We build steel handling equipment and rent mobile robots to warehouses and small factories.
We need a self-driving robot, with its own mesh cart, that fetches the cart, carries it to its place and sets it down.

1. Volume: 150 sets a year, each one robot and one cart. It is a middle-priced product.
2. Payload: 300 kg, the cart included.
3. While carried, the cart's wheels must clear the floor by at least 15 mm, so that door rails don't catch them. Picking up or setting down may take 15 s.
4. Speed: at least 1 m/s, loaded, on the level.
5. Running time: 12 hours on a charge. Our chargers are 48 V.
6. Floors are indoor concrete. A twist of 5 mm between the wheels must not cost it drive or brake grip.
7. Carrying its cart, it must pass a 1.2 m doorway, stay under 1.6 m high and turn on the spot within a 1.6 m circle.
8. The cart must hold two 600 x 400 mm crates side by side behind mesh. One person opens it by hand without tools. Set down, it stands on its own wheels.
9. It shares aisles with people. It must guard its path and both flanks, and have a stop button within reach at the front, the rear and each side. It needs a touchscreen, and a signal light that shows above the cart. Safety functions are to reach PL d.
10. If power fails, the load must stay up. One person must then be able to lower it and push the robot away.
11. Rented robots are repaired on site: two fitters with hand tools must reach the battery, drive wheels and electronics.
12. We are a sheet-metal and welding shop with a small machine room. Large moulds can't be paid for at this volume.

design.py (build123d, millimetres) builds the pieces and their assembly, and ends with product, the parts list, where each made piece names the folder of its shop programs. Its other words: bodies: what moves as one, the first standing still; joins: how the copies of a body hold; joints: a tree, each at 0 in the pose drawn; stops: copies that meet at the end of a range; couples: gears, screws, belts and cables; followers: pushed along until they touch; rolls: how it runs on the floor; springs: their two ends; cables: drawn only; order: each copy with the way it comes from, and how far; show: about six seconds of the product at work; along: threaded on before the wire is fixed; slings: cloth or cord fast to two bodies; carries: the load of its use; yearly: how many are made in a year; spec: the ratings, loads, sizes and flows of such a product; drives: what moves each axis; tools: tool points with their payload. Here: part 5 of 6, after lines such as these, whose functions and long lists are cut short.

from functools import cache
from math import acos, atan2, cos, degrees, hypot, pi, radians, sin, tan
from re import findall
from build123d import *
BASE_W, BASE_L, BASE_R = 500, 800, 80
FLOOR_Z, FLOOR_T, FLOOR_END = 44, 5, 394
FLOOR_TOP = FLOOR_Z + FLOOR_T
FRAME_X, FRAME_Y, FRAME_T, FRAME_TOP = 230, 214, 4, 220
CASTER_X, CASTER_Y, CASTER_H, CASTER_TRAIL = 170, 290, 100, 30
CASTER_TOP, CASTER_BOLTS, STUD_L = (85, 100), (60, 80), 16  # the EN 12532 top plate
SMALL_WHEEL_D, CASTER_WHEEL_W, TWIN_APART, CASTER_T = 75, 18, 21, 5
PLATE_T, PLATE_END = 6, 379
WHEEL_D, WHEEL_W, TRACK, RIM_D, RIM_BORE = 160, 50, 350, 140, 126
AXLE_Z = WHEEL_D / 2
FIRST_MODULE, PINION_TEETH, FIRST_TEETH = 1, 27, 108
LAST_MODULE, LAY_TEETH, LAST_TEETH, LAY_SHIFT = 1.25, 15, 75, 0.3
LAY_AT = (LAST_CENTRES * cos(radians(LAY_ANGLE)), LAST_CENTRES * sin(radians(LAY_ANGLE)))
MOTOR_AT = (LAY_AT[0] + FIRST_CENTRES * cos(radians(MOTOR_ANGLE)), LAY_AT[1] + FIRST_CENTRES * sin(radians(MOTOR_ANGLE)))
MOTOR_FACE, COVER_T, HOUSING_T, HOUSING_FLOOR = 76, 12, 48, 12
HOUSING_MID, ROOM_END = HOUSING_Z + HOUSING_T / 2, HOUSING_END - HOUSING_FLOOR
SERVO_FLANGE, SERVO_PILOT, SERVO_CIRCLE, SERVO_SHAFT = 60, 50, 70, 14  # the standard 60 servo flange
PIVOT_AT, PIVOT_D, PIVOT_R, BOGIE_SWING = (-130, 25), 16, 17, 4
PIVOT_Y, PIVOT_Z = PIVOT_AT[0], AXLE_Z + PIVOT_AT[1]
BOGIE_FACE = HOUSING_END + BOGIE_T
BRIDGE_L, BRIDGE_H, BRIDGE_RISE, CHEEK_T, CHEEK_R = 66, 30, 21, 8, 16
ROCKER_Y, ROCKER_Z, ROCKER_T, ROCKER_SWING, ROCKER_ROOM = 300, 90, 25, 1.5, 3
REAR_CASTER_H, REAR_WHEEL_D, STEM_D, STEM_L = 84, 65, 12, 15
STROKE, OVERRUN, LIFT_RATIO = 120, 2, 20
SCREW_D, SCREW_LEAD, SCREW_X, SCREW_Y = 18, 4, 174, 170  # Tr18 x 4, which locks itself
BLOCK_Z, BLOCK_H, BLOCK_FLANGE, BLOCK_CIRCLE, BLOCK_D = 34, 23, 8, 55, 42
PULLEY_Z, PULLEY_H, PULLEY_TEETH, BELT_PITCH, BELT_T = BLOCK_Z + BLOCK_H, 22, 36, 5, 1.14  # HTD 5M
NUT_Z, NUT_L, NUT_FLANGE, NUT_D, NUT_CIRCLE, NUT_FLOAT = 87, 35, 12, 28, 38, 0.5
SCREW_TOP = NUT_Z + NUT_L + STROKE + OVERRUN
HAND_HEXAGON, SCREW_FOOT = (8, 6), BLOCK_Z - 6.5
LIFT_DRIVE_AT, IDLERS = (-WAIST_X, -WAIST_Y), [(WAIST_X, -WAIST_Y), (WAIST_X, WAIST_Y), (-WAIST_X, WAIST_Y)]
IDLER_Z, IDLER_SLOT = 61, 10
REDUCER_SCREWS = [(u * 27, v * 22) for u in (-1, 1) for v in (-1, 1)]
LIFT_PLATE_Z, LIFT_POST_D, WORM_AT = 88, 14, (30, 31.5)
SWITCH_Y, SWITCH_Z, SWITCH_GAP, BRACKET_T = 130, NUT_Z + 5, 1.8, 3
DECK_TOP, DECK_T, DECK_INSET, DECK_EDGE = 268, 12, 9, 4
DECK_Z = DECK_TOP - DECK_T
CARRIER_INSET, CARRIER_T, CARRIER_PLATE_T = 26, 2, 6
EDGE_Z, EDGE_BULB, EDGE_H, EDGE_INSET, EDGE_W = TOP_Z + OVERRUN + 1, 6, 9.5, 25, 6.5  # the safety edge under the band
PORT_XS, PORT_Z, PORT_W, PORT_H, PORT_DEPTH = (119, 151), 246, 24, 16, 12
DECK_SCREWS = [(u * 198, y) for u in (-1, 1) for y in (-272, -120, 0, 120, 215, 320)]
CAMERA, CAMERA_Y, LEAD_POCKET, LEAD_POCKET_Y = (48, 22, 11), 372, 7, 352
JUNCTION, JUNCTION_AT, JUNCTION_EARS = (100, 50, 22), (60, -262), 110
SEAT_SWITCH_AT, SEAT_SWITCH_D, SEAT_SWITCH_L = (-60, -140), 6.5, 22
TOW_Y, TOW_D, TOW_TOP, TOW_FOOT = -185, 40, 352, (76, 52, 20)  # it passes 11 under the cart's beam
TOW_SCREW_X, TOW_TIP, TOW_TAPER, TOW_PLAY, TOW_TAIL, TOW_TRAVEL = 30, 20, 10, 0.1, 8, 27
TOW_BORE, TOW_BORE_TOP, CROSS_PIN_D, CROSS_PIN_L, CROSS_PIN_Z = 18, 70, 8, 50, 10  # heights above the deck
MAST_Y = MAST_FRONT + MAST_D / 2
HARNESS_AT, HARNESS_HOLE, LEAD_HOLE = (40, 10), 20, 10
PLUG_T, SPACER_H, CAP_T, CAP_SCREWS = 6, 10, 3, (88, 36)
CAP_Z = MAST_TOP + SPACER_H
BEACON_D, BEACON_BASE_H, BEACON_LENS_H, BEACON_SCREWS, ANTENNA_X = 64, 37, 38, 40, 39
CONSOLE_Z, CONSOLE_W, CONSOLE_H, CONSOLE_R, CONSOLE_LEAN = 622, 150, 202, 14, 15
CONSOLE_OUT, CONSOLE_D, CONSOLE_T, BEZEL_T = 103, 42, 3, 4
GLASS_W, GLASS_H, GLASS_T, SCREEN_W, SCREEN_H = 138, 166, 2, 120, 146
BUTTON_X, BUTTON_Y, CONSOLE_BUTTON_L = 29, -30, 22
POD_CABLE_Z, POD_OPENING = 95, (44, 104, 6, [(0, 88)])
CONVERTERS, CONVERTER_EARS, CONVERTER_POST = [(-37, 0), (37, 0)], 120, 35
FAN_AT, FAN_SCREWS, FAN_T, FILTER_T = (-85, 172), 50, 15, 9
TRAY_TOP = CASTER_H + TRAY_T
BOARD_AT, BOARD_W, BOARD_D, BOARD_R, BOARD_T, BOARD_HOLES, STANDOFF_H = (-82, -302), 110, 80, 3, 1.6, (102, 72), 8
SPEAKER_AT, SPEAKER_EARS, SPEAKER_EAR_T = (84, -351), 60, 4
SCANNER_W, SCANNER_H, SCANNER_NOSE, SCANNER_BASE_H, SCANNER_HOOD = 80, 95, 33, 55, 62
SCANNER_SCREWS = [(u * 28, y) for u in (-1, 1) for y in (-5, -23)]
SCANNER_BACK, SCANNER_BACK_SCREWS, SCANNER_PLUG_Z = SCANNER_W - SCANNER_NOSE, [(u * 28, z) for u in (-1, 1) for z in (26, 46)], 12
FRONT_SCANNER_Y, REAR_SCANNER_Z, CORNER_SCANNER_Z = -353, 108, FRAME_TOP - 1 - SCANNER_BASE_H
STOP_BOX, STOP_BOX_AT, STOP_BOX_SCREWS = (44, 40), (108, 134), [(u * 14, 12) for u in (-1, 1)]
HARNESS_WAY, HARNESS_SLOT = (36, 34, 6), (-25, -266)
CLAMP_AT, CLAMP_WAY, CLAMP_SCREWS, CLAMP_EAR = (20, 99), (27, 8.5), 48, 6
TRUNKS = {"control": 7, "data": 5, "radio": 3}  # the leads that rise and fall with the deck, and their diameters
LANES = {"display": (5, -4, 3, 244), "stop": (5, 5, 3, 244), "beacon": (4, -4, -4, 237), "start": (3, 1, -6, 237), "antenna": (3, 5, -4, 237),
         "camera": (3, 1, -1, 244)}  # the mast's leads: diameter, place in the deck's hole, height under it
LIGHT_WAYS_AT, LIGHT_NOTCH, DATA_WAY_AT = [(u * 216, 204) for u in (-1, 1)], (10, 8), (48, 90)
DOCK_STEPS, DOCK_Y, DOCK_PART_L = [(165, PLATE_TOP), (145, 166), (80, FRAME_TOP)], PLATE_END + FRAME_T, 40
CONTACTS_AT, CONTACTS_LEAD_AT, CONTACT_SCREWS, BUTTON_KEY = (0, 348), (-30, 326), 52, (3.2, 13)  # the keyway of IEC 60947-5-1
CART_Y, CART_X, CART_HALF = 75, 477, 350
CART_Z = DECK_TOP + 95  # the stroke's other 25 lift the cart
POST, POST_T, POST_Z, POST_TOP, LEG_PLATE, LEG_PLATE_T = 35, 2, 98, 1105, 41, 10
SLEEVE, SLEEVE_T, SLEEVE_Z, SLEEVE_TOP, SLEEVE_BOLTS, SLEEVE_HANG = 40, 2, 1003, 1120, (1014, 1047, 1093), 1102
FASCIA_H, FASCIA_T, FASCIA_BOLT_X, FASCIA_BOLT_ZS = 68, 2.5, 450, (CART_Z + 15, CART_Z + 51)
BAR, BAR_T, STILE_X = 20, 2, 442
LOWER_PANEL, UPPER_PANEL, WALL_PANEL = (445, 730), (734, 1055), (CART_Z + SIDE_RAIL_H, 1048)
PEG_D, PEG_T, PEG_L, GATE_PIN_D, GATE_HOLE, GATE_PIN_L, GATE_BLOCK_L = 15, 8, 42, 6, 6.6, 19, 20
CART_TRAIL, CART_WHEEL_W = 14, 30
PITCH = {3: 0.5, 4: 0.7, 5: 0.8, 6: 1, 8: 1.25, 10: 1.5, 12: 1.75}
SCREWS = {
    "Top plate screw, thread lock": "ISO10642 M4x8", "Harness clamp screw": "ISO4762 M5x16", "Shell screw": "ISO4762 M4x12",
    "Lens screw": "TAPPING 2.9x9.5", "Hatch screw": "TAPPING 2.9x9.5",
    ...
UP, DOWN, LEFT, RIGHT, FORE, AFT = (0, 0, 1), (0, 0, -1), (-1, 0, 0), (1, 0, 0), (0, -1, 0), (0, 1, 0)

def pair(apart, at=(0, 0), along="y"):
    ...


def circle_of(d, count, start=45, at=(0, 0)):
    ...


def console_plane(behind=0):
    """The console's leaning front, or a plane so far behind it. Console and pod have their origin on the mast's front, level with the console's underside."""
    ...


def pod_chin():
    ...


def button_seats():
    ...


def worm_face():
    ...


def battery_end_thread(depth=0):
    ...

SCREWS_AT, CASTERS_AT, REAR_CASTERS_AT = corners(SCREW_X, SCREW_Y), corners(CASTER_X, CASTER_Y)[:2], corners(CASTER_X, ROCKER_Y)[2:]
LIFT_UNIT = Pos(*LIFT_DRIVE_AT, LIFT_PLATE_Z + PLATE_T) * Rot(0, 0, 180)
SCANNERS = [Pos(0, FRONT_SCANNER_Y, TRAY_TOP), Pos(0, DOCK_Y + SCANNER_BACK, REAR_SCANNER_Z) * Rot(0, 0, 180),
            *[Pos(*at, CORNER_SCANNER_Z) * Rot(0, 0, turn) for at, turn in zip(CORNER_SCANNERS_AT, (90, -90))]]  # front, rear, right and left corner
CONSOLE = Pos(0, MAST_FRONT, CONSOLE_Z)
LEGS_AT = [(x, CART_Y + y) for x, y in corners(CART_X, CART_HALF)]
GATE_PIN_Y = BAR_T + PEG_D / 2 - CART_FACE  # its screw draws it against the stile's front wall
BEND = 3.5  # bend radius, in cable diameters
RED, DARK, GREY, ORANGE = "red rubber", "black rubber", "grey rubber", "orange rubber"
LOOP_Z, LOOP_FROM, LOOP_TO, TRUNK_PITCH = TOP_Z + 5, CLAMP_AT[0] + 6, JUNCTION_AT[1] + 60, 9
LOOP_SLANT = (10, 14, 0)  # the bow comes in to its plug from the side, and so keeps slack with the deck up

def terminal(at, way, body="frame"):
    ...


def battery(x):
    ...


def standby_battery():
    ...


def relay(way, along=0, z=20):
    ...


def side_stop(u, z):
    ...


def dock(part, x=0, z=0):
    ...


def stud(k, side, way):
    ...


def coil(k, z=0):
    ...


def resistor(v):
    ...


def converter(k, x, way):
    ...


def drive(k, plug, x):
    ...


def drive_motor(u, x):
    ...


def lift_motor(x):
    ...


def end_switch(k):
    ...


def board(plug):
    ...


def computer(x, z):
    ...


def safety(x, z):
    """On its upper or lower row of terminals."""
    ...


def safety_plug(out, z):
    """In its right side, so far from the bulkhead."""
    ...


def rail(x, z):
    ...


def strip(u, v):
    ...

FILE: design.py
def scanner(k, plug):
    """Plug 0 has supply and safety outputs, plug 1 Ethernet. The rear scanner's plugs are in its back, the others' in a side."""
    at = (10 * plug - 5, SCANNER_BACK, SCANNER_PLUG_Z) if k == 1 else (SCANNER_W / 2 * (1 if k == 2 else -1), 30, 44 - 12 * plug)
    return terminal((SCANNERS[k] * Pos(*at)).position, (LEFT, FORE, AFT, AFT)[k])

def junction(way, along, z):
    (x, y), (w, d, _) = JUNCTION_AT, JUNCTION
    return terminal((x + way[0] * w / 2 + along * abs(way[1]), y + way[1] * d / 2 + along * abs(way[0]), z), way, "deck")


def deck_camera(v):
    return terminal((0, v * (CAMERA_Y - CAMERA[2]), DECK_Z + 3), (0, -v, 0), "deck")


def port(k):
    return terminal((PORT_XS[k], CARRIER_INSET + 8 - BASE_L / 2, PORT_Z + PORT_H / 2 - 2), UP, "deck")


def screen(x, y):
    return terminal((CONSOLE * console_plane().location * Pos(x, y, -GLASS_T - 9)).position, AFT, "deck")


def console_button(k):
    return terminal((CONSOLE * button_seats()[k] * Pos(0, 0, -CONSOLE_BUTTON_L)).position, DOWN, "deck")


def harness(trunk):
    """Where a trunk lead comes up through the top plate."""
    return terminal((HARNESS_SLOT[0] + TRUNK_PITCH * (1 - list(TRUNKS).index(trunk)), HARNESS_SLOT[1] - 10, FRAME_TOP - 16), DOWN)


def runs(start, route, end):
    """The corners of a route. Each word is one straight run: x50 goes to x = 50, a bare x to the x of the end."""
    points = [Vector(start)]
    for word in route.split():
        point = list(points[-1])
        for axis, number in findall(r"([xyz])([-\d.]*)", word):
            point["xyz".index(axis)] = float(number) if number else tuple(end)["xyz".index(axis)]
        points.append(Vector(point))
    return points


def bent(points, d, body="frame"):
    """Both ends of each straight between the bends."""
    ways = [(b - a).normalized() for a, b in zip(points, points[1:])]
    marks = [(points[0], ways[0])]
    for corner, come, go in zip(points[1:], ways, ways[1:]):
        back = BEND * d * tan(radians(come.get_angle(go)) / 2)
        marks += [(corner - come * back, come), (corner + go * back, go)]
    marks.append((points[-1], ways[-1]))
    marks = [mark for mark, before in zip(marks, [None] + marks) if not before or (mark[0] - before[0]).length > 0.5]
    return [[body, [round(c, 1) for c in at], [round(c, 3) for c in way]] for at, way in marks]


def cable(d, finish, start, route, end):
    through = bent(runs(start[0], route, end[0]), d, start[2])
    for mark in through[-2:]:
        mark[0] = end[2]
    return {"d": d, "finish": finish, "through": through}


def trunk_cable(trunk, start, route):
    """Up through the top plate, back along it to the clamp, and free in a wide bow inside the bellows to its plug on the junction box."""
    d, k, slot = TRUNKS[trunk], list(TRUNKS).index(trunk), harness(trunk)[0]
    fixed = runs(start[0], route, slot)[:-1] + runs(slot, f"z{LOOP_Z} y{CLAMP_AT[1] + TRUNK_PITCH * (k - 1)} x{LOOP_FROM}", slot)[1:]
    plug = junction(AFT, 20 + TRUNK_PITCH * k, DECK_Z - 12)[0]
    knee = Vector(plug.X, LOOP_TO, plug.Z)
    return {"d": d, "finish": DARK, "through": bent(fixed, d) + bent([knee + Vector(LOOP_SLANT), knee, plug], d, "deck")}


def mast_cable(lane, route, end):
    """From the junction box up through deck and foot."""
    d, x, y, z = LANES[lane]
    return cable(d, DARK, junction(FORE, HARNESS_AT[0] + x - JUNCTION_AT[0], z), f"y{MAST_Y + HARNESS_AT[1] + y} {route}", end)


# Rails: 48 V from the battery, through the 40 A fuse and the isolator; behind both contactors it feeds the three servo drives (15 A each) by 6 mm2 cores.
# The safety controller closes contactor 2 first, the 47 ohm resistor across contactor 1 charges the drives, and contactor 1 follows a second later.
# Both converters hang between isolator and contactors, and stay live in a stop. 24 V, 5 A feeds controller board, safety controller, safety scanners,
# coils, the standby pack's trickle charger and the drives' logic, so that encoders and CAN live on; 12 V, 10 A feeds the computer and the deck's junction box.
# Charging, by 4 mm2 cores: the contacts lie behind both poles of the charge relay, which the safety controller closes only when the robot stands on its station.
# Relay and shrouded socket reach the battery's charge port through the isolator's second pole; their minus returns to the battery's connector by a core of its own.
# A charger on the socket wakes a flat battery, and never reaches the contacts.
# Drive 1 has the left motor, drive 2 the right one, drive 3 the lift's: each by one lead for phases and brake, and one for the safety encoder. CAN runs board, drives, battery.
# The four safety scanners, the safety edge, the console's stop button and the loop of right stop, left stop, release key and rear stop are two-channel inputs
# of the safety controller (PL e), which needs no computer. It holds both contactors, whose mirror contacts must be closed before it resets, and reports to the board.
# Each drive has a lead of its own from it: safety bus (safe speed and direction from the encoder), two STO channels, and a safe output that is the brake's only 24 V.
# A stop is SS1: the drives ramp down at 1 m/s2 under watch; at rest, or at once if the ramp is missed, STO, contactors and both poles of each brake drop.
# Safe speed picks the scanners' fields. With the deck up the corner scanners stand free, and guard the cart's legs and flanks; with it down their fields read as broken, and the robot may only creep under a cart, at 0.1 m/s.
# With the deck up a broken field must stop the robot; the safe sensor that shows when the deck is down still has to be worked out.
# The safety edge stops a falling deck within 1 mm; safe direction then lets it only rise. One contact of the start button resets the controller; the other goes on to the board.
# The release key latches. It opens the stop loop, and lays both poles of the floating standby pack on the drives' release terminals, so that no single short frees a brake.
# That frees all three brakes for half an hour, also with the battery flat or out: the robot can be pushed, and the deck wound down.
# The board switches corner lights, beacon and fan, and reads the lift's end switches, which answer 5 before the ends; the encoder does the rest.
# The rear scanner and camera find the cart's legs. The lift stops unless it rises unloaded to 95, and the seated switch then sees a cross member on the deck.
# The computer has each scanner's scan by Ethernet, speaker and antenna, and by the junction box's USB hub the touchscreen, the three depth cameras and the service ports.
CABLES = [
    cable(5, RED, battery(-16), "y319 x-33 xy331z y", dock("fuse", 4, 4)),
    cable(5, RED, dock("fuse", -4, -4), "y324 x y", dock("isolator", 4, -4)),
    cable(5, RED, dock("isolator", 4, 4), "y334 x-90y299z65 yz x", stud(1, -1, LEFT)),
    cable(5, RED, stud(1, 1, RIGHT), "x", stud(0, -1, LEFT)),
    cable(5, RED, stud(0, 1, FORE), "y155 xz y", drive(2, "supply", 19)),
    cable(2.5, RED, resistor(1), "z x y", stud(0, -1, AFT)),
    cable(2.5, RED, resistor(-1), "z76 yz x", stud(0, 1, RIGHT)),
    cable(5, DARK, battery(8), "y320 y314z62 y281 z101 xy156z90 z y", drive(0, "supply", -8)),
    cable(5, RED, drive(0, "supply", 19), "y155 x y", drive(1, "supply", -19)),
    cable(5, DARK, drive(0, "supply", 8), "y145 x y", drive(1, "supply", -8)),
    cable(5, RED, drive(1, "supply", 19), "y155 x y", drive(2, "supply", -19)),
    cable(5, DARK, drive(1, "supply", 8), "y145 x y", drive(2, "supply", -8)),
    cable(5, RED, stud(1, -1, FORE), "y128 y100z116 xy80 y64z y", converter(0, 10, AFT)),
    cable(5, RED, converter(0, 18, AFT), "y75 x y", converter(1, -18, AFT)),
    cable(5, DARK, drive(2, "supply", 8), "y148 y124z y100 xy68 y", converter(1, 20, AFT)),
    cable(5, DARK, converter(1, -10, AFT), "y80 x y", converter(0, -10, AFT)),
    cable(6, DARK, terminal((*CONTACTS_LEAD_AT, FLOOR_Z), UP), "z64 xy312z y", relay(AFT, 0)),
    cable(6, DARK, dock("socket"), "y321 x68 y358z99 x-5y352 x-59y310z xy286 y", relay(AFT, 9)),
    cable(5, DARK, relay(AFT, -9), "y279 xy314z65 y340z y", dock("isolator", -4, -4)),
    cable(5, DARK, dock("isolator", -4, 4), "y339 y319z84 x-45 xy353z y", battery(16)),
    cable(4, DARK, relay(AFT, 9, 10), "y286 xy320z54 y345 z y", battery(2)),
    cable(8, ORANGE, drive(1, "motor", 12), "y148 x72y88 y52z124 x32y12 xz y", drive_motor(1, 8)),
    cable(8, ORANGE, drive(0, "motor", -12), "y136 x-48z200 x68 y12 x44y-12 xz y", drive_motor(-1, 8)),
    cable(5, GREY, drive(1, "motor", -12), "y128 x-48 y68z216 xy48 y16 z y", drive_motor(1, -8)),
    cable(5, GREY, drive(0, "motor", 12), "y100 z216 xy0 z y", drive_motor(-1, -8)),
    cable(7, ORANGE, drive(2, "motor", 16), "y148 x116y128 y72z212 y xz180 z", lift_motor(-8)),
    cable(5, GREY, drive(2, "motor", -4), "y160 x100y136 z212 y xz180 z", lift_motor(8)),
    cable(4, GREY, drive(0, "signals", 18), "y155 x y", drive(1, "signals", -18)),
    cable(4, GREY, drive(1, "signals", 18), "y155 x y", drive(2, "signals", -18)),
    cable(4, DARK, drive(0, "signals", 8), "y145 x y", drive(1, "signals", -8)),
    cable(4, DARK, drive(1, "signals", 8), "y145 x y", drive(2, "signals", -8)),
    cable(4, GREY, drive(2, "signals", 18), "y152 x60z148 x-58 z116 y321z58 xy351z y", battery(-4)),
    cable(4, DARK, drive(2, "signals", 8), "y160 z152 x70z111 y292z68 xy340z y", dock("release", -4, 4)),
    cable(4, DARK, dock("release", -4, -4), "y340 x52y220z65 x4z84 x-88y128 x-132z x-148y x", standby_battery()),
    trunk_cable("control", safety(-16, 36), "y-372 x120 z144 x48 y x z"),
    trunk_cable("data", computer(-20, 16), "y-236 x8z92 z180 xy z"),
    trunk_cable("radio", computer(-32, 28), "y-244 x-12z96 z116 xy z"),
    cable(4, DARK, converter(1, 10, FORE), "y-96 x-24z y-288 x4 xy-272 y", rail(-14, 14)),
    cable(4, DARK, converter(0, 20, FORE), "y-104 z196 y-244 xy-280 z y", rail(-14, 0)),
    cable(4, DARK, rail(0, 14), "y-284 x12z196 x-24y-248 y-92 y-72z216 x-56y-40 y68 y96z xy128 y", drive(0, "signals", -8)),
    cable(4, ORANGE, safety_plug(24, 42), "x144 y144 x y164z y", drive(0, "signals", 0)),
    cable(4, ORANGE, safety_plug(24, 35), "x120 x136y-224 y-208z216 x52y-124 y128 x24z xy152 y", drive(1, "signals", 0)),
    cable(4, ORANGE, safety_plug(24, 28), "x144 y-220z172 y84 y100z xy164 y", drive(2, "signals", 0)),
    cable(4, GREY, board("drives"), "z156 x-28z176 y-96 x-68z216 y144 xz y", drive(0, "signals", -18)),
    cable(4, DARK, safety_plug(24, 14), "x112 x144y-208 y80 x96 y170z88 x51y220 xz y", coil(0, 4)),
    cable(3, DARK, coil(0, 11), "y222 x9y225 xy223 y", coil(1, 11)),
    cable(3, DARK, coil(1, 4), "y223 xz y", relay(FORE)),
    cable(5, GREY, safety_plug(24, 6), "x136 y-116 x104 x12z80 y156 x42y271z101 y290z61 xy360z95 y370z y", scanner(1, 0)),
    cable(5, GREY, safety(-4, 36), "y-332 y-348z216 y-376 x-12 x-64y z x", scanner(0, 0)),
    cable(5, GREY, safety_plug(48, 44), "x y", scanner(2, 0)),
    cable(5, GREY, safety(-8, 45), "y-340 x-108 y-304z176 y-248 xz y", scanner(3, 0)),
    cable(5, GREY, scanner(0, 1), "x-64 y-264 x-32y-236 z x y", computer(24, 16)),
    cable(5, GREY, scanner(1, 1), "y361 z91 x22y329z70 y283 y271z100 x0y168z92 y-72 xy-120 y-170 y-190z y", computer(DATA_WAY_AT[0], DATA_WAY_AT[1] - FLOOR_TOP)),
    cable(5, GREY, scanner(2, 1), "y-200 x-12 y-228z168 z x y", computer(36, 16)),
    cable(5, GREY, scanner(3, 1), "y-268 x-112y-244 x-20z104 y-228z88 xz y", computer(-44, 16)),
    cable(4, DARK, safety_plug(24, 21), "x136 y-120 y-88z216 y52 yz x", side_stop(1, -4)),
    cable(4, DARK, side_stop(1, 4), "x-60 x-76y116 x-108z144 x-132z x-148y x", side_stop(-1, -4)),
    cable(4, DARK, side_stop(-1, 4), "x-156 y132z144 x-96z84 x-4y224 x34z85 xy264z y", dock("release", 4, -4)),
    cable(4, DARK, dock("release", 4, 4), "y328 x62z102 y363 xz y", terminal((STOP_BOX_AT[0], DOCK_Y, REAR_SCANNER_Z + SCANNER_PLUG_Z), FORE)),
    cable(4, DARK, rail(14, 14), "y-296 x32y-312 y-336 xz y", safety(-16, 45)),
    cable(4, GREY, safety(-16, -34), "y-352 z164 x44y-332 y-288 y-240z116 x z y", computer(12, 16)),
    cable(4, DARK, rail(-14, -14), "y-288 x-20z112 y-260 xy-240 z y", computer(0, 28)),
    cable(4, DARK, rail(0, -14), "y-288 y-308z172 x yz140 z", board("supply")),
    cable(4, GREY, board("computer"), "z148 x y-240z128 z y", computer(-10, 28)),
    cable(3, GREY, safety(6, 36), "y-352 x72z212 x yz200 z", board("relay")),
    cable(2.5, GREY, safety(-6, -33), "y-348 x40z164 y x z", board("console")),
    cable(2.5, DARK, safety(4, -33), "y-348 x40z172 y-316 x-104 xy z", board("beacon")),
    cable(3, GREY, board("lower switch"), "z168 y-248 x72y-128 y-52z y92 x160 xy108 y", end_switch(0)),
    cable(3, GREY, board("upper switch"), "z184 x-28y-280 y-112 x144 y96 x164z xy108 y", end_switch(1)),
    cable(2.5, DARK, computer(8, 30), "y-244 z x44y-280 y x", terminal((SPEAKER_AT[0] - 24, SPEAKER_AT[1], TRAY_TOP + 12), LEFT)),
    cable(3, DARK, board("fan"), "z144 x-48y-240 y x-68z124 x z", terminal((FAN_AT[0], -FRAME_Y - 8, FAN_AT[1] - 30), DOWN)),
    cable(2.5, DARK, board("front left"), "z186 x y-296z y", strip(-1, -1)),
    cable(2.5, DARK, board("rear left"), "z204 y-240 x-216 y180 y205z217.5 y268 xy292z y", strip(-1, 1)),
    cable(2.5, DARK, board("front right"), "z x100 x130y-266 x y", strip(1, -1)),
    cable(2.5, DARK, board("rear right"), "z215.5 x70 x124y-256 x160 x180z204 x216 y180 y205z217.5 y268 xy292z y", strip(1, 1)),
    mast_cable("display", "z420 x-4z560 z y", screen(-4, -6)),
    mast_cable("stop", f"z420 x4y-350z560 z{CONSOLE_Z + POD_CABLE_Z + 4} y-420 xyz785 z", console_button(0)),
    mast_cable("beacon", "z900 xyz1100 z", terminal((0, MAST_Y, CAP_Z + CAP_T), DOWN, "deck")),
    mast_cable("start", f"z420 x4y-358z560 z{CONSOLE_Z + POD_CABLE_Z - 4} y-420 xyz785 z", console_button(1)),
    mast_cable("antenna", "z900 xyz1100 z", terminal((ANTENNA_X, MAST_Y, CAP_Z - 3), DOWN, "deck")),
    mast_cable("camera", f"z420 x-3y-354z560 z{CONSOLE_Z + POD_CABLE_Z + 5} y-388 z660 xyz630 z", terminal((CONSOLE * pod_chin().location * Pos(12, 0, -CONSOLE_T - 16)).position, UP, "deck")),
    cable(3, GREY, deck_camera(-1), "y-340 y-325z250 y x", junction(LEFT, -16, 250)),
    cable(3, GREY, deck_camera(1), "y340 y325z250 y-100 x-30y-130 y x", junction(LEFT, 18, 250)),
    cable(2.5, GREY, port(0), "z261.3 xy-335 y-317 y-304z y", junction(FORE, 28, 250)),
    cable(2.5, GREY, port(1), "z261.3 xy-325 y-310 y-297z y", junction(FORE, 35, 250)),
    cable(2.5, DARK, terminal((PORT_XS[0] - 15, EDGE_INSET + EDGE_W - 1.5 - BASE_L / 2, EDGE_Z + EDGE_H), UP, "deck"), "z261.3 xy-348 y-323 y-310z y", junction(FORE, 22, 250)),
    cable(2.5, GREY, terminal((*SEAT_SWITCH_AT, DECK_TOP - 0.3 - SEAT_SWITCH_L), DOWN, "deck"), "z y x", junction(LEFT, 12, 236.9)),
]


# ================================================================ The product
def each(name, last, first=1):
    return [f"{name}-{k}" for k in range(first, last + 1)]


def share(name, k, count):
    """The k-th set (from 1) of so many copies."""
    return each(name, k * count, k * count - count + 1)


def of(k, *names):
    return [f"{name}-{k}" for name in names]


def made(material, finish, *names):
    return {name: {"folder": name.lower().replace(" ", "_"), "material": material, "finish": finish} for name in names}


def bought(what, finish, grams, *names, **more):
    return {name: {"bought": what, "finish": finish, "grams": grams, **more} for name in names}


def thread(d, start, end, male=False, pitch=None):
    return {"male": male, "d": d, "pitch": pitch or PITCH[d], "from": list(start), "to": list(end)}


def tapped(d, spots, z0, z1):
    return [thread(d, (x, y, z0), (x, y, z1)) for x, y in spots]


def put(copies, way=UP, travel=300):
    return {"put": copies if isinstance(copies, list) else [copies], "from": list(way), "travel": travel}


def lead(copies, *moves):
    return {"put": copies if isinstance(copies, list) else [copies], "path": [list(move) for move in moves]}


def group(name, first, *steps):
    return {"group": name, "steps": [{"put": first if isinstance(first, list) else [first]}, *steps]}


def hinge(name, on, at, axis, **more):
    return {"name": name, "type": "hinge", "on": on, "moves": name, "at": list(at), "axis": list(axis), **more}


STEEL, ALUMINIUM, SHEET_ALUMINIUM, GEAR_STEEL = "mild steel S235", "aluminium 6061-T6", "aluminium 5052-H32", "case-hardening steel 16MnCr5"
BLACK, WHITE, ZINC = "#1c1c1e paint", "#f2f2f2 paint", "zinc steel"
DRIVE_MOTOR = "brushless servo motor 48 V 400 W 1.27 N m 3000 rpm, 60 flange, with 1.3 N m brake and 2500 line safety encoder, PL d"
LIFT_MOTOR = "brushless servo motor 48 V 200 W 0.64 N m 3000 rpm, 60 flange, with 1.3 N m brake and 2500 line safety encoder, PL d"
REDUCER, LEAD_SCREW = "right-angle worm gearbox 20:1, size 30, shaft 14", "trapezoidal lead screw Tr18 x 4, self-locking, with machined ends and flanged bronze nut"
IDLER = "toothed idler pulley HTD 5M, 36 teeth, on two sealed ball bearings, bore 10"
CASTER, CART_CASTER = "twin-wheel swivel castor 2 x 75 x 18, polyurethane, trail 30, plate 100 x 85, 200 kg", "swivel castor 75 x 30, polyurethane, stem M10, 100 kg"
REAR_CASTER = "low twin-wheel swivel castor 2 x 65 x 18, polyurethane, trail 30, 84 high, stem M12 x 15 with thread lock, 200 kg"
ANGULAR, BEACON = "angular contact ball bearing 7201, 12 x 32 x 10", "LED beacon 24 V 3 W, red, 64 across"
BUTTON_THREAD = [thread(22, (0, 0, 0), (0, 0, -13), True, 1)]

PIECES = {
    **made(STEEL, BLACK, "Floor plate", "Front bulkhead", "Rear bulkhead", "Side plate", "Well wall", "Bay wall", "Rear bay wall", "Caster plate", "Dock panel", "Pivot lug", "Keel", "Rocker lug", "Rocker beam",
           "Bogie beam", "Bogie bridge", "Bogie cheek", "Caster pad", "Carrier plate", "Carrier band", "Tow pin foot", "Mast foot", "Mast spigot", "Scanner guard", "Hood guard"),
    **made(STEEL, ZINC, "Lift motor plate", "Switch bracket", "Stop bar", "Scanner bracket", "Guide bush ring"),
    **made("spring steel", "steel", "Tow pin spring"),
    **made(SHEET_ALUMINIUM, BLACK, "Top plate"),
    **made(SHEET_ALUMINIUM, "aluminium", "Electronics tray", "Mast cap"),
    **made(ALUMINIUM, "aluminium", "Gear housing", "Gear cover", "Bearing cartridge", "Wheel hub", "Screw bearing block", "Push tube", "Lift post"),
    **made(ALUMINIUM, BLACK, "Deck"),
    **made(ALUMINIUM, "#6e7074 paint", "Stop button cup"),
    **made("aluminium 6063-T6", WHITE, "Mast"),
    **made(SHEET_ALUMINIUM, WHITE, "Mast plug"),
    **made(GEAR_STEEL, "steel", "Output gear", "Layshaft", "First gear", "Motor pinion"),
    **made("alloy steel 42CrMo4", "steel", "Axle", "Pivot pin", "Rocker pin"),
    **made("free-cutting steel 11SMnPb30", ZINC, "Axle spacer", "Wheel washer", "Stop disc", "Idler stud", "Tow pin", "Gate pin", "Gate socket"),
    **made("acetal (POM)", "black plastic", "Guide bush"),
    **made("TPU", "#202020 rubber", "Wheel tread"),
    **made("ABS", "#f2f2f2 plastic", "Front shell", "Rear shell", "Hatch", "Hatch frame", "Console housing", "Console back", "Console pod"),
    **made("PA12", "black plastic", "Front shell block", "Rear shell block", "Shell rest", "Scanner cowl", "Harness clamp", "Light carrier", "Left light carrier"),
    **made("acrylic", "#7df3f7 plastic", "Corner lens", "Left corner lens"),
    **made("acrylic", "#1a1a1c plastic", "Pod window"),
    **made("FR4", "green", "Controller board"),
    **made(STEEL, ZINC, "Cart post", "Left cart post", "Leg plate", "Leg collar", "Cart beam", "Cross member", "Side rail", "Tow socket", "Post sleeve", "Side stile", "Side top rail",
           "Side strip", "Stile peg", "Deck guide", "Strap barrel", "Cart fascia", "Lower stile", "Upper stile", "Rear stile", "Panel rail", "Panel strap", "Left panel strap"),
    **made("steel DC01", "#48484a paint", "Cart tray"),
    **{name: {"bought": size, "finish": "blackened steel" if name == "Deck screw" else ZINC} for name, size in SCREWS.items()},
    **{f"{name} bearing {ring} ring": {"bought": f"BEARING {size}"} for name, size in (("Axle", 6205), ("Layshaft", 6001)) for ring in ("outer", "inner")},
    "Cover dowel": {"bought": "ISO2338 4x12"}, "Cross pin": {"bought": f"ISO2338 {CROSS_PIN_D}x{CROSS_PIN_L}"}, "Guide bush washer": {"bought": "ISO7089 M4"},
    "Strap nut": {"bought": "ISO7040 M6"}, "Idler lock nut": {"bought": "ISO7040 M6"}, "Caster lock nut": {"bought": "ISO7040 M8"},
    **bought("shoulder screw ISO 7379, 6 x 12, thread M5", "blackened steel", 6, "Nut shoulder screw, thread lock", threads=[thread(5, (0, 0, -NUT_FLANGE), (0, 0, -NUT_FLANGE - 9.5), True)]),
    **bought("bearing locknut M12 x 1, with locking grub screw", "blackened steel", 8, "Screw locknut", material="steel C45", threads=[thread(12, (0, 0, 0), (0, 0, 6), pitch=1)]),
    **bought("weld stud M8 x 16, ISO 13918", ZINC, 6, "Caster stud", material=STEEL, threads=[thread(8, (0, 0, 0), (0, 0, STUD_L), True)]),
    **bought("panel nut M6, supplied with the antenna", "nickel", 1, "Antenna nut", threads=[thread(6, (0, 0, 0), (0, 0, 3))]),
    **bought(CASTER, ZINC, 350, "Caster top"), **bought(CASTER, "blackened steel", 330, "Caster fork"), **bought(CASTER, "#202020 rubber", 140, "Caster wheel"),
    **bought(REAR_CASTER, ZINC, 130, "Rear caster stem", threads=[thread(STEM_D, (0, 0, 0), (0, 0, STEM_L), True)]),
    **bought(REAR_CASTER, "blackened steel", 290, "Rear caster fork"), **bought(REAR_CASTER, "#202020 rubber", 105, "Rear caster wheel"),
    **bought(CART_CASTER, ZINC, 50, "Cart caster stem", threads=[thread(10, (0, 0, 0), (0, 0, 10), True)]),
    **bought(CART_CASTER, ZINC, 150, "Cart caster fork"), **bought(CART_CASTER, "#202020 rubber", 180, "Cart caster wheel"),
    **bought("radial shaft seal 32 x 52 x 7", "black rubber", 18, "Axle seal", material="rubber NBR"),
    **bought("gearbox end cap 20 x 4, rubber-covered", "black rubber", 3, "Layshaft end cap", material="rubber NBR"),
    **bought("parallel key DIN 6885 A 8 x 7 x 14", "steel", 5, "Gear key", material="steel C45"),
    **bought("parallel key DIN 6885 A 8 x 7 x 20", "steel", 8, "Wheel key", material="steel C45"),
    **bought(DRIVE_MOTOR, BLACK, 1750, "Drive motor"), **bought(DRIVE_MOTOR, "steel", 105, "Drive motor rotor"),
    **bought(LIFT_MOTOR, BLACK, 1300, "Lift motor"), **bought(LIFT_MOTOR, "steel", 105, "Lift motor rotor"),
    **bought("flanged sintered bronze bush 16 x 20 x 15", "bronze", 16, "Pivot bush", "Rocker bush", material="sintered bronze"),
    **bought(ANGULAR, "steel", 26, "Screw bearing outer ring"), **bought(ANGULAR, "steel", 11, "Screw bearing inner ring"),
    **bought(LEAD_SCREW, "steel", 300, "Lead screw", threads=[thread(12, (0, 0, SCREW_FOOT), (0, 0, BLOCK_Z + 2), True, 1), thread(5, (0, 0, SCREW_TOP), (0, 0, SCREW_TOP - 15))]),
    **bought(LEAD_SCREW, "bronze", 220, "Lead nut"),
    **bought("toothed pulley HTD 5M, 36 teeth, bore 12 with keyway", "aluminium", 115, "Screw pulley", material=ALUMINIUM),
    **bought("toothed pulley HTD 5M, 36 teeth, bore 14 with keyway", "aluminium", 112, "Drive pulley", material=ALUMINIUM),
    **bought(IDLER, "aluminium", 125, "Idler pulley"), **bought(IDLER, "steel", 12, "Idler inner rings"),
    **bought("endless toothed belt HTD 5M, toothed on both sides, 15 wide, 2350 long, glass cord", "black rubber", 165, "Lift belt", material="rubber CR"),
    **bought(REDUCER, "#9aa0a6 paint", 950, "Lift reducer", threads=tapped(6, REDUCER_SCREWS, 0, 13) + [thread(5, (-52, y, z), (-41, y, z)) for y, z in circle_of(SERVO_CIRCLE, 4, at=WORM_AT)]),
    **bought(REDUCER, "steel", 330, "Lift reducer shaft", threads=tapped(5, [(0, 0)], PULLEY_Z - LIFT_PLATE_Z - PLATE_T + 0.3, PULLEY_Z - LIFT_PLATE_Z - PLATE_T + 15)), **bought(REDUCER, "steel", 110, "Lift reducer worm"),
    **bought("bellows of coated fabric, 435 x 714 with two cut corners, 26 shut and 150 open, self-adhesive hook-and-loop flanges", "black rubber", 350, "Bellows", material="fabric"),
    **bought("pressure-sensitive safety edge, clip-on, two-channel, PL d, made up as a ring", "black rubber", 130, "Safety edge", material="rubber EPDM"),
    **bought("inductive proximity switch 6.5, flush, 2 mm range, 24 V, PNP", "black plastic", 8, "Cart seated switch"),
    **bought("junction box with keyed plugs and USB hub, 12 V 2 W", "black plastic", 140, "Junction box"),
    **bought("inductive proximity switch M8, non-flush, factor 1 (4 mm range on bronze and aluminium as on steel), 24 V, PNP", "nickel", 20, "Lift end switch", threads=[thread(8, (0, 0, -BRACKET_T), (0, 0, 7), True, 1)]),
    **bought("panel nut M8 x 1", "nickel", 3, "Switch nut", threads=[thread(8, (0, 0, 0), (0, 0, 4), pitch=1)]),
    **bought("snap-in service socket, USB or Ethernet, with dust cap", "#1c1c1e plastic", 12, "Service port", material="PA6"),
    **bought("rivet nut M5, flush head", ZINC, 1.5, "Mast rivet nut", "Stile rivet nut", "Post rivet nut", "Clamp rivet nut", material=STEEL, threads=[thread(5, (0, 0, -4), (0, 0, -10))]),
    **bought("rivet nut M6, flush head", ZINC, 3, "Cart rivet nut", material=STEEL, threads=[thread(6, (0, 0, -5), (0, 0, -12))]),
    **{name: {"bought": "rubber edge strip, cut to length", "finish": "black rubber", "material": "rubber EPDM"} for name in ("Front way grommet", "Rear way grommet", "Harness grommet", "Tray grommet")},
    **{name: {"bought": f"rubber grommet {size}", "finish": "black rubber", "material": "rubber EPDM"} for name, size in (("Light way grommet", LEAD_HOLE), ("Data way grommet", LEAD_HOLE), ("Mast grommet", HARNESS_HOLE), ("Plug grommet", LEAD_HOLE))},
    **bought("slit rubber gland insert 20, for six leads", "black rubber", 6, "Harness bung", material="rubber EPDM"),
    **{name: {"bought": f"ribbed plug for square tube {size}", "finish": "#b9bcc0 plastic", "material": "LDPE"} for name, size in (("Stile plug", BAR), ("Post plug", SLEEVE))},
    **bought("heavy washer DIN 7349 M6", ZINC, 4.6, "Washer", "Spring seat washer", material=STEEL),
    **bought("aluminium spacer 4.3 x 7 x 10", "aluminium", 1, "Spacer", material=ALUMINIUM),
    **bought(BEACON, "#1c1c1e plastic", 110, "Beacon base", threads=tapped(4, pair(BEACON_SCREWS, along="x"), 0, 8)),
    **bought(BEACON, "#c8242b plastic", 35, "Beacon lens"),
    **bought("Wi-Fi stub antenna, right-angle, stud M6", "black plastic", 10, "Radio antenna", threads=[thread(6, (0, 0, 0), (0, 0, -6), True)]),
    **bought("depth camera module, USB 5 V 2 W", "black plastic", 45, "Pod depth camera"),
    **bought("depth camera module, USB 5 V 1 W", "black plastic", 20, "Deck depth camera"),
    **bought("touchscreen 7 inch with cover glass, 12 V 5 W", "#16222b plastic", 330, "Touchscreen"),
    **bought("latching emergency stop button 22, red, two NC contacts, 24 V", "#e02a2a plastic", 35, "Console stop button", threads=BUTTON_THREAD),
    **bought("push button 22, green, two NO contacts, 24 V", "#159a2c plastic", 30, "Start button", threads=BUTTON_THREAD),
    **bought("mushroom emergency stop button 22, red, two NC contacts, 24 V", "#c8303a plastic", 60, "Emergency stop button", threads=BUTTON_THREAD),
    **bought("mushroom emergency stop button in a 44 square case, red, two NC contacts, 24 V", "#c8303a plastic", 95, "Rear stop button", threads=tapped(4, STOP_BOX_SCREWS, 0, 8)),
    **bought("battery isolator switch 22, two poles, 60 V 50 A", "#c8303a plastic", 80, "Battery isolator", threads=BUTTON_THREAD),
    **bought("panel fuse holder 22, with a 40 A 58 V fuse", "black plastic", 40, "Main fuse", threads=BUTTON_THREAD),
    **bought("key switch 22, latching in both positions, two NO and two NC contacts, 24 V 4 A", "black plastic", 60, "Brake release switch", threads=BUTTON_THREAD),
    **bought("charge socket 22 with cap, two shrouded poles, 60 V 15 A", "black plastic", 35, "Charge socket", threads=BUTTON_THREAD),
    **bought("panel nut M22 x 1", "black plastic", 2, "Button nut", threads=[thread(22, (0, 0, 0), (0, 0, 4), pitch=1)]),
    **bought("bendable LED strip 24 V 1.5 W, cyan, side-emitting, self-adhesive", "white plastic", 4, "Light strip", "Left light strip"),
    **bought("lithium iron phosphate battery 48 V 30 Ah, with protection board, fuse, thermistors and a charge port that the charger wakes", "#2c4a78 paint", 12800, "Battery",
             threads=[thread(5, battery_end_thread(), battery_end_thread(8))]),
    **bought("slide-in blade connector, four poles 60 V 50 A and CAN", "black plastic", 70, "Battery connector"),
    **bought("NiMH standby pack 24 V 0.8 Ah, with trickle charger and 2 A fuse", "#30343a plastic", 300, "Standby battery"),
    **bought("DC relay 60 V 30 A, two NO poles, coil 24 V, with mirror contact", "black plastic", 60, "Charge relay"),
    **bought("servo drive 48 V 15 A, 35 A peak, CAN, with 24 V logic supply, safety bus, STO, SS1, safe speed, safe direction and two-pole safe brake control (PL d), and release terminals", "#30343a paint", 330, "Servo drive"),
    **bought("DC-DC converter 48 V to 12 V, 120 W, with 5 A input fuse", "aluminium", 330, "Converter 12 V"),
    **bought("DC-DC converter 48 V to 24 V, 120 W, with 5 A input fuse", "aluminium", 330, "Converter 24 V"),
    **bought("DC contactor 48 V 50 A, coil 24 V, with mirror contact", "black plastic", 170, "Contactor"),
    **bought("wirewound resistor 47 ohm 25 W, aluminium case", "aluminium", 25, "Precharge resistor"),
    **bought("fan 60 x 15, 24 V 2 W", "black plastic", 45, "Fan"), **bought("fan grille 60 with dust filter mat", "black plastic", 12, "Fan filter"),
    **bought("fanless computer with six Ethernet ports, Wi-Fi, CAN and inertial sensor, 12 V 25 W", "#30343a paint", 800, "Navigation computer"),
    **bought("speaker 8 ohm 3 W", "black plastic", 60, "Speaker"),
    **bought("top-hat rail EN 60715, 35 x 7.5", ZINC, 32, "DIN rail", material="steel DC01"),
    **bought("programmable safety controller 24 V 4 W, PL e, 45 wide, with safety bus master, 2 A safe outputs and Ethernet, clip-on", "#e8c020 plastic", 290, "Safety controller"),
    **bought("fused distribution terminals 12 V and 24 V, clip-on", "grey plastic", 110, "Terminal block"),
    **bought("brass standoff M3 x 8, male and female", "brass", 2, "Board standoff", threads=[thread(3, (0, 0, 0), (0, 0, -5), True), thread(3, (0, 0, STANDOFF_H), (0, 0, STANDOFF_H - 6))]),
    **bought("brass standoff M4 x 35, male and female", "brass", 12, "Converter standoff", threads=[thread(4, (0, 0, 0), (0, 0, -5), True), thread(4, (0, 0, CONVERTER_POST), (0, 0, CONVERTER_POST - 8))]),
    **bought("safety laser scanner (lidar), PL d, protective field 5 m, two safety outputs and Ethernet, 24 V 6 W", "black plastic", 800, "Safety scanner",
             threads=tapped(4, SCANNER_SCREWS, 0, 8) + [thread(4, (x, SCANNER_BACK, z), (x, SCANNER_BACK - 8, z)) for x, z in SCANNER_BACK_SCREWS]),
    **bought("charging contact block for a floor station, two poles, 60 V 30 A", "copper", 120, "Charge contacts", threads=tapped(4, pair(CONTACT_SCREWS, along="x"), 0, 8)),
    **bought("lift-off hinge 45 x 35 with slotted holes, right hand", ZINC, 20, "Hinge pin leaf", "Hinge eye leaf", material=STEEL),
    **bought("lift-off hinge 45 x 35 with slotted holes, left hand", ZINC, 20, "Left hinge pin leaf", "Left hinge eye leaf", material=STEEL),
    **{name: {"bought": "welded steel wire mesh 38 x 38 x 2.5, cut to size", "finish": ZINC, "material": STEEL} for name in ("Side mesh", "Lower mesh", "Upper mesh", "Rear mesh")},
}

SIDES = (("right", 1, 1), ("left", 2, -1))  # name, number of its copies, sign of x
CHASSIS_WELDS = (
    [("Floor plate-1", c) for c in [*of(1, "Front bulkhead", "Rear bulkhead", "Dock panel"), *each("Side plate", 2), *each("Well wall", 4), *each("Bay wall", 2), *each("Rear bay wall", 2), *each("Pivot lug", 4), *each("Rocker lug", 2)]]
    + [(wall, c) for wall, bay in (("Front bulkhead-1", "Bay wall"), ("Rear bulkhead-1", "Rear bay wall")) for c in each("Side plate", 2) + each(bay, 2)]
    + [("Keel-1", c) for c in of(1, "Floor plate", "Rear bulkhead", "Dock panel") + each("Rocker lug", 2)]
    + [(f"Side plate-{k}", wall) for k in (1, 2) for wall in share("Well wall", k, 2)] + [(f"Well wall-{2 * k - 1}", lug) for k in (1, 2) for lug in share("Pivot lug", k, 2)]
    + [(f"Caster plate-{k}", c) for k in (1, 2) for c in ["Rear bulkhead-1", "Dock panel-1", *of(k, "Side plate", "Rear bay wall")]])
BOGIE_WELDS = [seam for k in (1, 2) for seam in [of(k, "Bogie beam", "Bogie bridge"), of(k, "Bogie bridge", "Bogie cheek"), of(k, "Bogie beam", "Caster pad"),
                                                   *[(f"Caster pad-{k}", stud) for stud in share("Caster stud", 3 - k, 4)]]]
POSTS = ["Left cart post-1", "Cart post-1", "Left cart post-2", "Cart post-2"]  # anticlockwise from the front left
SIDE_STILES = ["Side stile-4", "Side stile-1", "Side stile-2", "Side stile-3"]
PANELS = [("Lower stile", "Lower mesh-1", 1), ("Upper stile", "Upper mesh-1", 2), ("Rear stile", "Rear mesh-1", 3)]
CART_WELDS = (
    [(post, c) for k, post in enumerate(POSTS) for c in (*of(k + 1, "Leg plate", "Leg collar", "Strap barrel"), f"Cart beam-{k // 2 + 1}", f"Side rail-{1 if k in (1, 2) else 2}")]
    + [(member, rail) for member in each("Cross member", 3) for rail in each("Side rail", 2)] + [("Tow socket-1", "Cross member-1"), ("Tow socket-2", "Cross member-3")]
    + list(zip(each("Deck guide", 4), ["Cross member-1", "Cross member-3", "Cross member-3", "Cross member-1"])) + [(peg, f"Cart beam-{k}") for k in (1, 2) for peg in share("Stile peg", k + 2, 2)]
    + [(stile, c) for k, stile in enumerate(SIDE_STILES) for c in (f"Post sleeve-{k + 1}", *of(1 if k in (1, 2) else 2, "Side strip", "Side top rail", "Side mesh"))]
    + [of(k, "Side mesh", rail) for k in (1, 2) for rail in ("Side strip", "Side top rail")] + [(peg, f"Side rail-{k}") for k in (1, 2) for peg in share("Stile peg", k, 2)]
    + [(a, b) for stile, mesh, k in PANELS for a in each(stile, 2) for b in [mesh, *share("Panel rail", k, 2)]]
    + [(mesh, rail) for _, mesh, k in PANELS for rail in share("Panel rail", k, 2)])
LIGHTS = [(f"Light carrier-{k}", f"Light strip-{k}", f"Corner lens-{k}", (u, u, 0)) for k, u in ((1, 1), (2, -1))] + [
    (f"Left light carrier-{k}", f"Left light strip-{k}", f"Left corner lens-{k}", (-u, u, 0)) for k, u in ((1, 1), (2, -1))]

PANEL_STILES = [c for stile, _, _ in PANELS for c in each(stile, 2)]
GROMMETS = {"Rear bulkhead-1": ["Rear way grommet-1"], "Front bulkhead-1": ["Front way grommet-1", "Data way grommet-1", *each("Light way grommet", 2)],
            "Top plate-1": ["Harness grommet-1"], "Electronics tray-1": ["Tray grommet-1"], "Mast-1": ["Mast grommet-1"], "Mast plug-1": each("Plug grommet", 2), "Mast foot-1": ["Harness bung-1"]}
BOLTED_TUBES = [  # in the order of the cart's bolts
    *[tube for k in (1, 2) for tube in of(k, "Cart beam", "Left cart post", "Cart beam", "Cart post", "Left cart post", "Cart post") for _ in FASCIA_BOLT_ZS],
    *[post for post in POSTS for _ in 2 * SLEEVE_BOLTS], *sorted(2 * each("Cross member", 3))]
CART_BOLTS = len(BOLTED_TUBES)
RIVETED = [*zip(each("Mast rivet nut", 4), ["Mast-1"] * 4), *zip(each("Clamp rivet nut", 2), ["Top plate-1"] * 2), *zip(each("Post rivet nut", 8), POSTS * 2),
           *zip(each("Stile rivet nut", 12), PANEL_STILES[2:] * 2 + PANEL_STILES[:2] + PANEL_STILES[4:]), *zip(each("Cart rivet nut", CART_BOLTS), BOLTED_TUBES)]
HALVES = {"Front shell-1": (1, ["Scanner cowl-1", *each("Front shell block", 2)], [light for light in LIGHTS if light[3][1] < 0]),
          "Rear shell-1": (2, ["Hatch frame-1", *each("Rear shell block", 2)], [light for light in LIGHTS if light[3][1] > 0])}

JOINS = [[a, b, "weld"] for a, b in CHASSIS_WELDS + BOGIE_WELDS + CART_WELDS + [("Carrier band-1", "Carrier plate-1"), ("Mast spigot-1", "Mast foot-1"), ("Mast plug-1", "Mast-1")]]  # MIG, the spigot on its inside only; TIG in aluminium
JOINS += [[half, c, "glue"] for half, (k, fittings, lights) in HALVES.items() for c in [*share("Shell rest", k, 2), *fittings, *[light[0] for light in lights]]]
JOINS += [["Top plate-1", strip, "glue"] for _, strip, _, _ in LIGHTS]
JOINS += [["Deck-1", c, "glue"] for c in [*each("Deck depth camera", 2), "Cart seated switch-1"]]
JOINS += [["Safety edge-1", "Carrier band-1", "clamp"]]  # by its own steel clips
JOINS += [["Pod window-1", "Console pod-1", "glue"], ["Pod depth camera-1", "Console pod-1", "glue"], ["Touchscreen-1", "Console housing-1", "glue"]]
JOINS += [[grommet, wall, "press"] for wall, grommets in GROMMETS.items() for grommet in grommets]
JOINS += [[plug, tube, "press"] for plug, tube in zip(each("Stile plug", 8) + each("Post plug", 4), PANEL_STILES[2:] + each("Side stile", 4) + each("Post sleeve", 4))]
JOINS += [[nut, tube, "crimp"] for nut, tube in RIVETED]
JOINS += [[c, "DIN rail-1", "clamp"] for c in ("Safety controller-1", "Terminal block-1")]  # by their own spring clips
JOINS += [[port, "Carrier band-1", "press"] for port in each("Service port", 2)]  # they snap in, by catches of their own
# Pressed bushes, dowels, seals and bearing bores are drawn at their nominal sizes; their makers' tolerances give the grip
JOINS += [[ring, f"Screw bearing block-{k}", "press"] for k in range(1, 5) for ring in share("Screw bearing outer ring", k, 2)]
JOINS += [[f"Screw bearing inner ring-{2 * k}", f"Lead screw-{k}", "press"] for k in range(1, 5)]  # the lower ring slides, so that the locknut can set the play
JOINS += [[*of(k, "Pivot bush", "Pivot lug"), "press"] for k in range(1, 5)] + [[*of(k, "Rocker bush", "Rocker lug"), "press"] for k in (1, 2)] + [["Cross pin-1", "Tow pin foot-1", "press"]]
BODIES = {"frame": ["Floor plate-1"]}
JOINTS, COUPLES, STOPS, DRIVES = [], [], [], []

for side, k, u in SIDES:
    def spot(at, x=HOUSING_MID):
        return (u * x, u * at[0], AXLE_Z + at[1])

    bogie, wheel, layshaft, rotor = (f"{side} {name}" for name in ("bogie", "wheel", "layshaft", "rotor"))
    BODIES[bogie] = of(k, "Bogie beam", "Bogie bridge", "Bogie cheek", "Caster pad", "Pivot pin", "Pivot pin screw, thread lock", "Gear housing", "Gear cover", "Bearing cartridge", "Axle seal", "Layshaft end cap", "Drive motor") + [
        c for name, count in (("Gear cover screw, thread lock", 8), ("Cover dowel", 2), ("Cartridge screw, thread lock", 6), ("Axle bearing outer ring", 2), ("Layshaft bearing outer ring", 2), ("Drive motor screw, thread lock", 4)) for c in share(name, k, count)] + [
        f"Caster top-{3 - k}", *share("Caster stud", 3 - k, 4), *share("Caster lock nut", 3 - k, 4)]
    BODIES[wheel] = of(k, "Axle", "Axle spacer", "Gear key", "Wheel key", "Output gear", "Wheel hub", "Wheel tread", "Wheel washer", "Wheel screw, thread lock") + share("Axle bearing inner ring", k, 2)
    BODIES[layshaft] = of(k, "Layshaft", "First gear") + share("Layshaft bearing inner ring", k, 2)
    BODIES[rotor] = of(k, "Drive motor rotor", "Motor pinion", "Pinion set screw, thread lock")
    JOINTS += [hinge(bogie, "frame", (u * (BOGIE_FACE + BRIDGE_L / 2), PIVOT_Y, PIVOT_Z), RIGHT, range=[-BOGIE_SWING, BOGIE_SWING], holds_by="load"),
               hinge(wheel, bogie, spot((0, 0), TRACK / 2), RIGHT), hinge(layshaft, bogie, spot(LAY_AT), RIGHT), hinge(rotor, bogie, spot(MOTOR_AT, MOTOR_FACE), RIGHT)]
    COUPLES += [{"follows": layshaft, "drive": wheel, "ratio": -LAST_TEETH / LAY_TEETH, "between": of(k, "Layshaft", "Output gear")},
                {"follows": rotor, "drive": layshaft, "ratio": -FIRST_TEETH / PINION_TEETH, "between": of(k, "Motor pinion", "First gear")}]
    STOPS += [{"joint": bogie, "at": way * BOGIE_SWING, "between": [f"Bogie beam-{k}", stop]} for way, stop in ((-1, f"Stop bar-{k}"), (1, "Front bulkhead-1"))]
    DRIVES.append({"joint": wheel, "by": of(k, "Drive motor", "Drive motor rotor"), "rated": 24, "peak": 70, "speed": 900, "brake": True})
    JOINS += [[*of(k, a, b), "press"] for a, b in (("Output gear", "Axle"), ("First gear", "Layshaft"), ("Axle seal", "Bearing cartridge"), ("Layshaft end cap", "Gear housing"))] + [[*of(k, "Wheel tread", "Wheel hub"), "overmould"]]
    JOINS += [[c, f"{seat}-{k}", "press"] for name, seat in (("Cover dowel", "Gear housing"), ("Axle bearing outer ring", "Bearing cartridge"), ("Axle bearing inner ring", "Axle"),
                                                             ("Layshaft bearing inner ring", "Layshaft")) for c in share(name, k, 2)]
    JOINS += [[ring, f"{seat}-{k}", "press"] for ring, seat in zip(share("Layshaft bearing outer ring", k, 2), ("Gear cover", "Gear housing"))]

BODIES["rocker"] = of(1, "Rocker beam", "Rocker pin", "Rocker set screw, thread lock") + each("Rear caster stem", 2)
JOINTS.append(hinge("rocker", "frame", (0, ROCKER_Y, ROCKER_Z), AFT, range=[-ROCKER_SWING, ROCKER_SWING], holds_by="load"))
STOPS += [{"joint": "rocker", "at": u * ROCKER_SWING, "between": ["Rocker beam-1", f"Rear bay wall-{k}"]} for _, k, u in SIDES]

for k, at in enumerate(IDLERS, 1):
    BODIES[f"idler {k}"] = [f"Idler pulley-{k}"]
    JOINTS.append(hinge(f"idler {k}", "frame", (*at, IDLER_Z + 8), UP))

BODIES["deck"] = of(1, "Deck", "Carrier plate", "Carrier band", "Safety edge", "Cart seated switch", "Junction box", "Tow pin foot", "Cross pin", "Spring seat washer", "Tow pin spring", "Mast foot", "Mast spigot", "Harness bung", "Antenna nut", "Mast", "Mast plug", "Mast cap",
                    "Beacon base", "Beacon lens", "Radio antenna", "Console pod", "Pod window", "Pod depth camera", "Console housing", "Console back", "Touchscreen", "Console stop button", "Start button") + [
    c for name, count in (("Lead nut", 4), ("Nut shoulder screw, thread lock", 16), ("Push tube", 4), ("Push tube screw", 16), ("Deck depth camera", 2), ("Junction box screw", 2), ("Service port", 2), ("Deck screw", len(DECK_SCREWS)),
                          ("Foot screw", 4), ("Tow foot screw", 2), ("Mast screw, thread lock", 4), ("Spacer", 4), ("Cap screw", 4), ("Beacon screw", 2), ("Lower pod screw", 2), ("Upper pod screw", 2), ("Mast rivet nut", 4), ("Mast grommet", 1), ("Plug grommet", 2), ("Console screw", 4), ("Button nut", 2)) for c in each(name, count)]
BODIES["tow pin"] = ["Tow pin-1"]
BODIES["gate"] = [*each("Upper stile", 2), *share("Panel rail", 2, 2), *each("Stile plug", 2), *each("Gate pin", 2), *share("Gate screw, thread lock", 2, 2), *of(1, "Upper mesh", "Hinge eye leaf", "Left hinge eye leaf")] + [
    c for k in (1, 2, 5, 6) for c in of(k, "Stile rivet nut", "Panel screw, thread lock")]
BODIES["cart"] = [c for c in POSTS + of(1, "Cart tray", "Lower mesh", "Rear mesh") + [
    c for count, names in ((2, ("Cart beam", "Side rail", "Side top rail", "Side strip", "Side mesh", "Cart fascia", "Lower stile", "Rear stile", "Tow socket", "Gate socket", "Gate screw, thread lock",
                                "Hinge pin leaf", "Hinge eye leaf", "Left hinge pin leaf", "Left hinge eye leaf", "Panel strap", "Left panel strap")), (3, ("Cross member",)),
                           (4, ("Leg plate", "Leg collar", "Post sleeve", "Post plug", "Side stile", "Deck guide", "Strap barrel", "Strap pin", "Strap nut", "Cart caster stem")),
                           (6, ("Panel rail",)), (8, ("Post rivet nut", "Stile peg", "Stile plug")), (12, ("Stile rivet nut",)), (20, ("Panel screw, thread lock",)), (CART_BOLTS, ("Cart bolt, thread lock", "Cart rivet nut")))
    for name in names for c in each(name, count)] if c not in BODIES["gate"]]
BODIES["lift pulley"] = of(1, "Lift reducer shaft", "Drive pulley") + of(5, "Stop disc", "Stop disc screw, thread lock")
BODIES["lift rotor"] = of(1, "Lift motor rotor", "Lift reducer worm")
JOINTS += [{"name": "lift", "type": "slide", "on": "frame", "moves": "deck", "at": [0, 0, DECK_Z], "axis": UP, "range": [-OVERRUN, STROKE + OVERRUN]},
           {"name": "tow pin", "type": "slide", "on": "deck", "moves": "tow pin", "at": [0, TOW_Y, DECK_TOP + CROSS_PIN_Z], "axis": UP, "range": [-TOW_TRAVEL, 0]},
           # The cart stands free on its own casters; this slide only says how the deck picks it up
           {"name": "cart", "type": "slide", "on": "frame", "moves": "cart", "at": [0, TOW_Y, CART_Z], "axis": UP, "range": [0, DECK_TOP + STROKE + OVERRUN - CART_Z], "lifts_off": True},
           # The upper front panel is the loading gate: it lifts off its four pins by hand.
           {"name": "gate", "type": "slide", "on": "cart", "moves": "gate", "at": [0, CART_Y + GATE_PIN_Y, UPPER_PANEL[0]], "axis": UP, "range": [0, SLEEVE_TOP - UPPER_PANEL[0] + GATE_PIN_L], "comes_out": True},
           hinge("lift pulley", "frame", (*LIFT_DRIVE_AT, LIFT_PLATE_Z), UP),
           hinge("lift rotor", "frame", (LIFT_UNIT * worm_face()).position, RIGHT)]
STOPS += [{"joint": "lift", "at": -OVERRUN, "between": of(1, "Carrier plate", "Guide bush")}, {"joint": "lift", "at": STROKE + OVERRUN, "between": of(1, "Lead nut", "Stop disc")},
          {"joint": "gate", "at": 0, "between": of(1, "Hinge eye leaf", "Hinge pin leaf")},
          *[{"joint": "tow pin", "at": at, "between": of(1, "Tow pin", "Cross pin")} for at in (-TOW_TRAVEL, 0)]]
# The motor's 0.64 N m give 5.9 kN through worm (72 %) and screws (41 %); the drive's current limit holds the peak to what belt and stops bear.
# The screws' lead angle is 4.5 degrees: they hold the load by themselves, also without the belt.
DRIVES.append({"joint": "lift", "by": of(1, "Lift motor", "Lift motor rotor"), "rated": 4800, "peak": 7200, "speed": 10, "brake": True})

CASTER_FORKS, CASTER_WHEELS = each("Caster fork", 2) + each("Rear caster fork", 2), each("Caster wheel", 4) + each("Rear caster wheel", 4)
for k, carrier in enumerate(("left bogie", "right bogie", "rocker", "rocker"), 1):
    (x, y), (leg_x, leg_y) = (CASTERS_AT + REAR_CASTERS_AT)[k - 1], LEGS_AT[k - 1]
    height, wheel_d = (REAR_CASTER_H, REAR_WHEEL_D) if carrier == "rocker" else (CASTER_H, SMALL_WHEEL_D)
    BODIES[f"screw {k}"] = of(k, "Lead screw", "Screw locknut", "Screw pulley", "Stop disc", "Stop disc screw, thread lock") + share("Screw bearing inner ring", k, 2)
    BODIES.update({f"caster {k}": [CASTER_FORKS[k - 1]], f"cart caster {k}": [f"Cart caster fork-{k}"], f"cart wheel {k}": [f"Cart caster wheel-{k}"]})
    JOINTS += [hinge(f"screw {k}", "frame", (*SCREWS_AT[k - 1], FLOOR_Z), UP), hinge(f"caster {k}", carrier, (x, y, height - 14), UP),
               hinge(f"cart caster {k}", "cart", (leg_x, leg_y, POST_Z - 12), UP), hinge(f"cart wheel {k}", f"cart caster {k}", (leg_x, leg_y + CART_TRAIL, SMALL_WHEEL_D / 2), RIGHT)]
    for n, u in ((2 * k - 1, -1), (2 * k, 1)):
        BODIES[f"caster wheel {n}"] = [CASTER_WHEELS[n - 1]]
        JOINTS.append(hinge(f"caster wheel {n}", f"caster {k}", (x + u * TWIN_APART / 2, y - CASTER_TRAIL, wheel_d / 2), RIGHT))
    COUPLES.append({"follows": f"screw {k}", "drive": "lift", "ratio": -360 / SCREW_LEAD, "between": of(k, "Lead screw", "Lead nut"), "unit": True})
COUPLES += [{"follows": "lift pulley", "drive": "screw 1", "between": ["Drive pulley-1", "Screw pulley-1"], "belt": "Lift belt-1", "crossed": True},
            *[{"follows": f"idler {k}", "drive": "screw 1", "between": [f"Idler pulley-{k}", "Screw pulley-1"], "belt": "Lift belt-1", "crossed": True} for k in (1, 2, 3)],
            {"follows": "lift rotor", "drive": "lift pulley", "ratio": LIFT_RATIO, "between": of(1, "Lift reducer worm", "Lift reducer shaft"), "unit": True}]
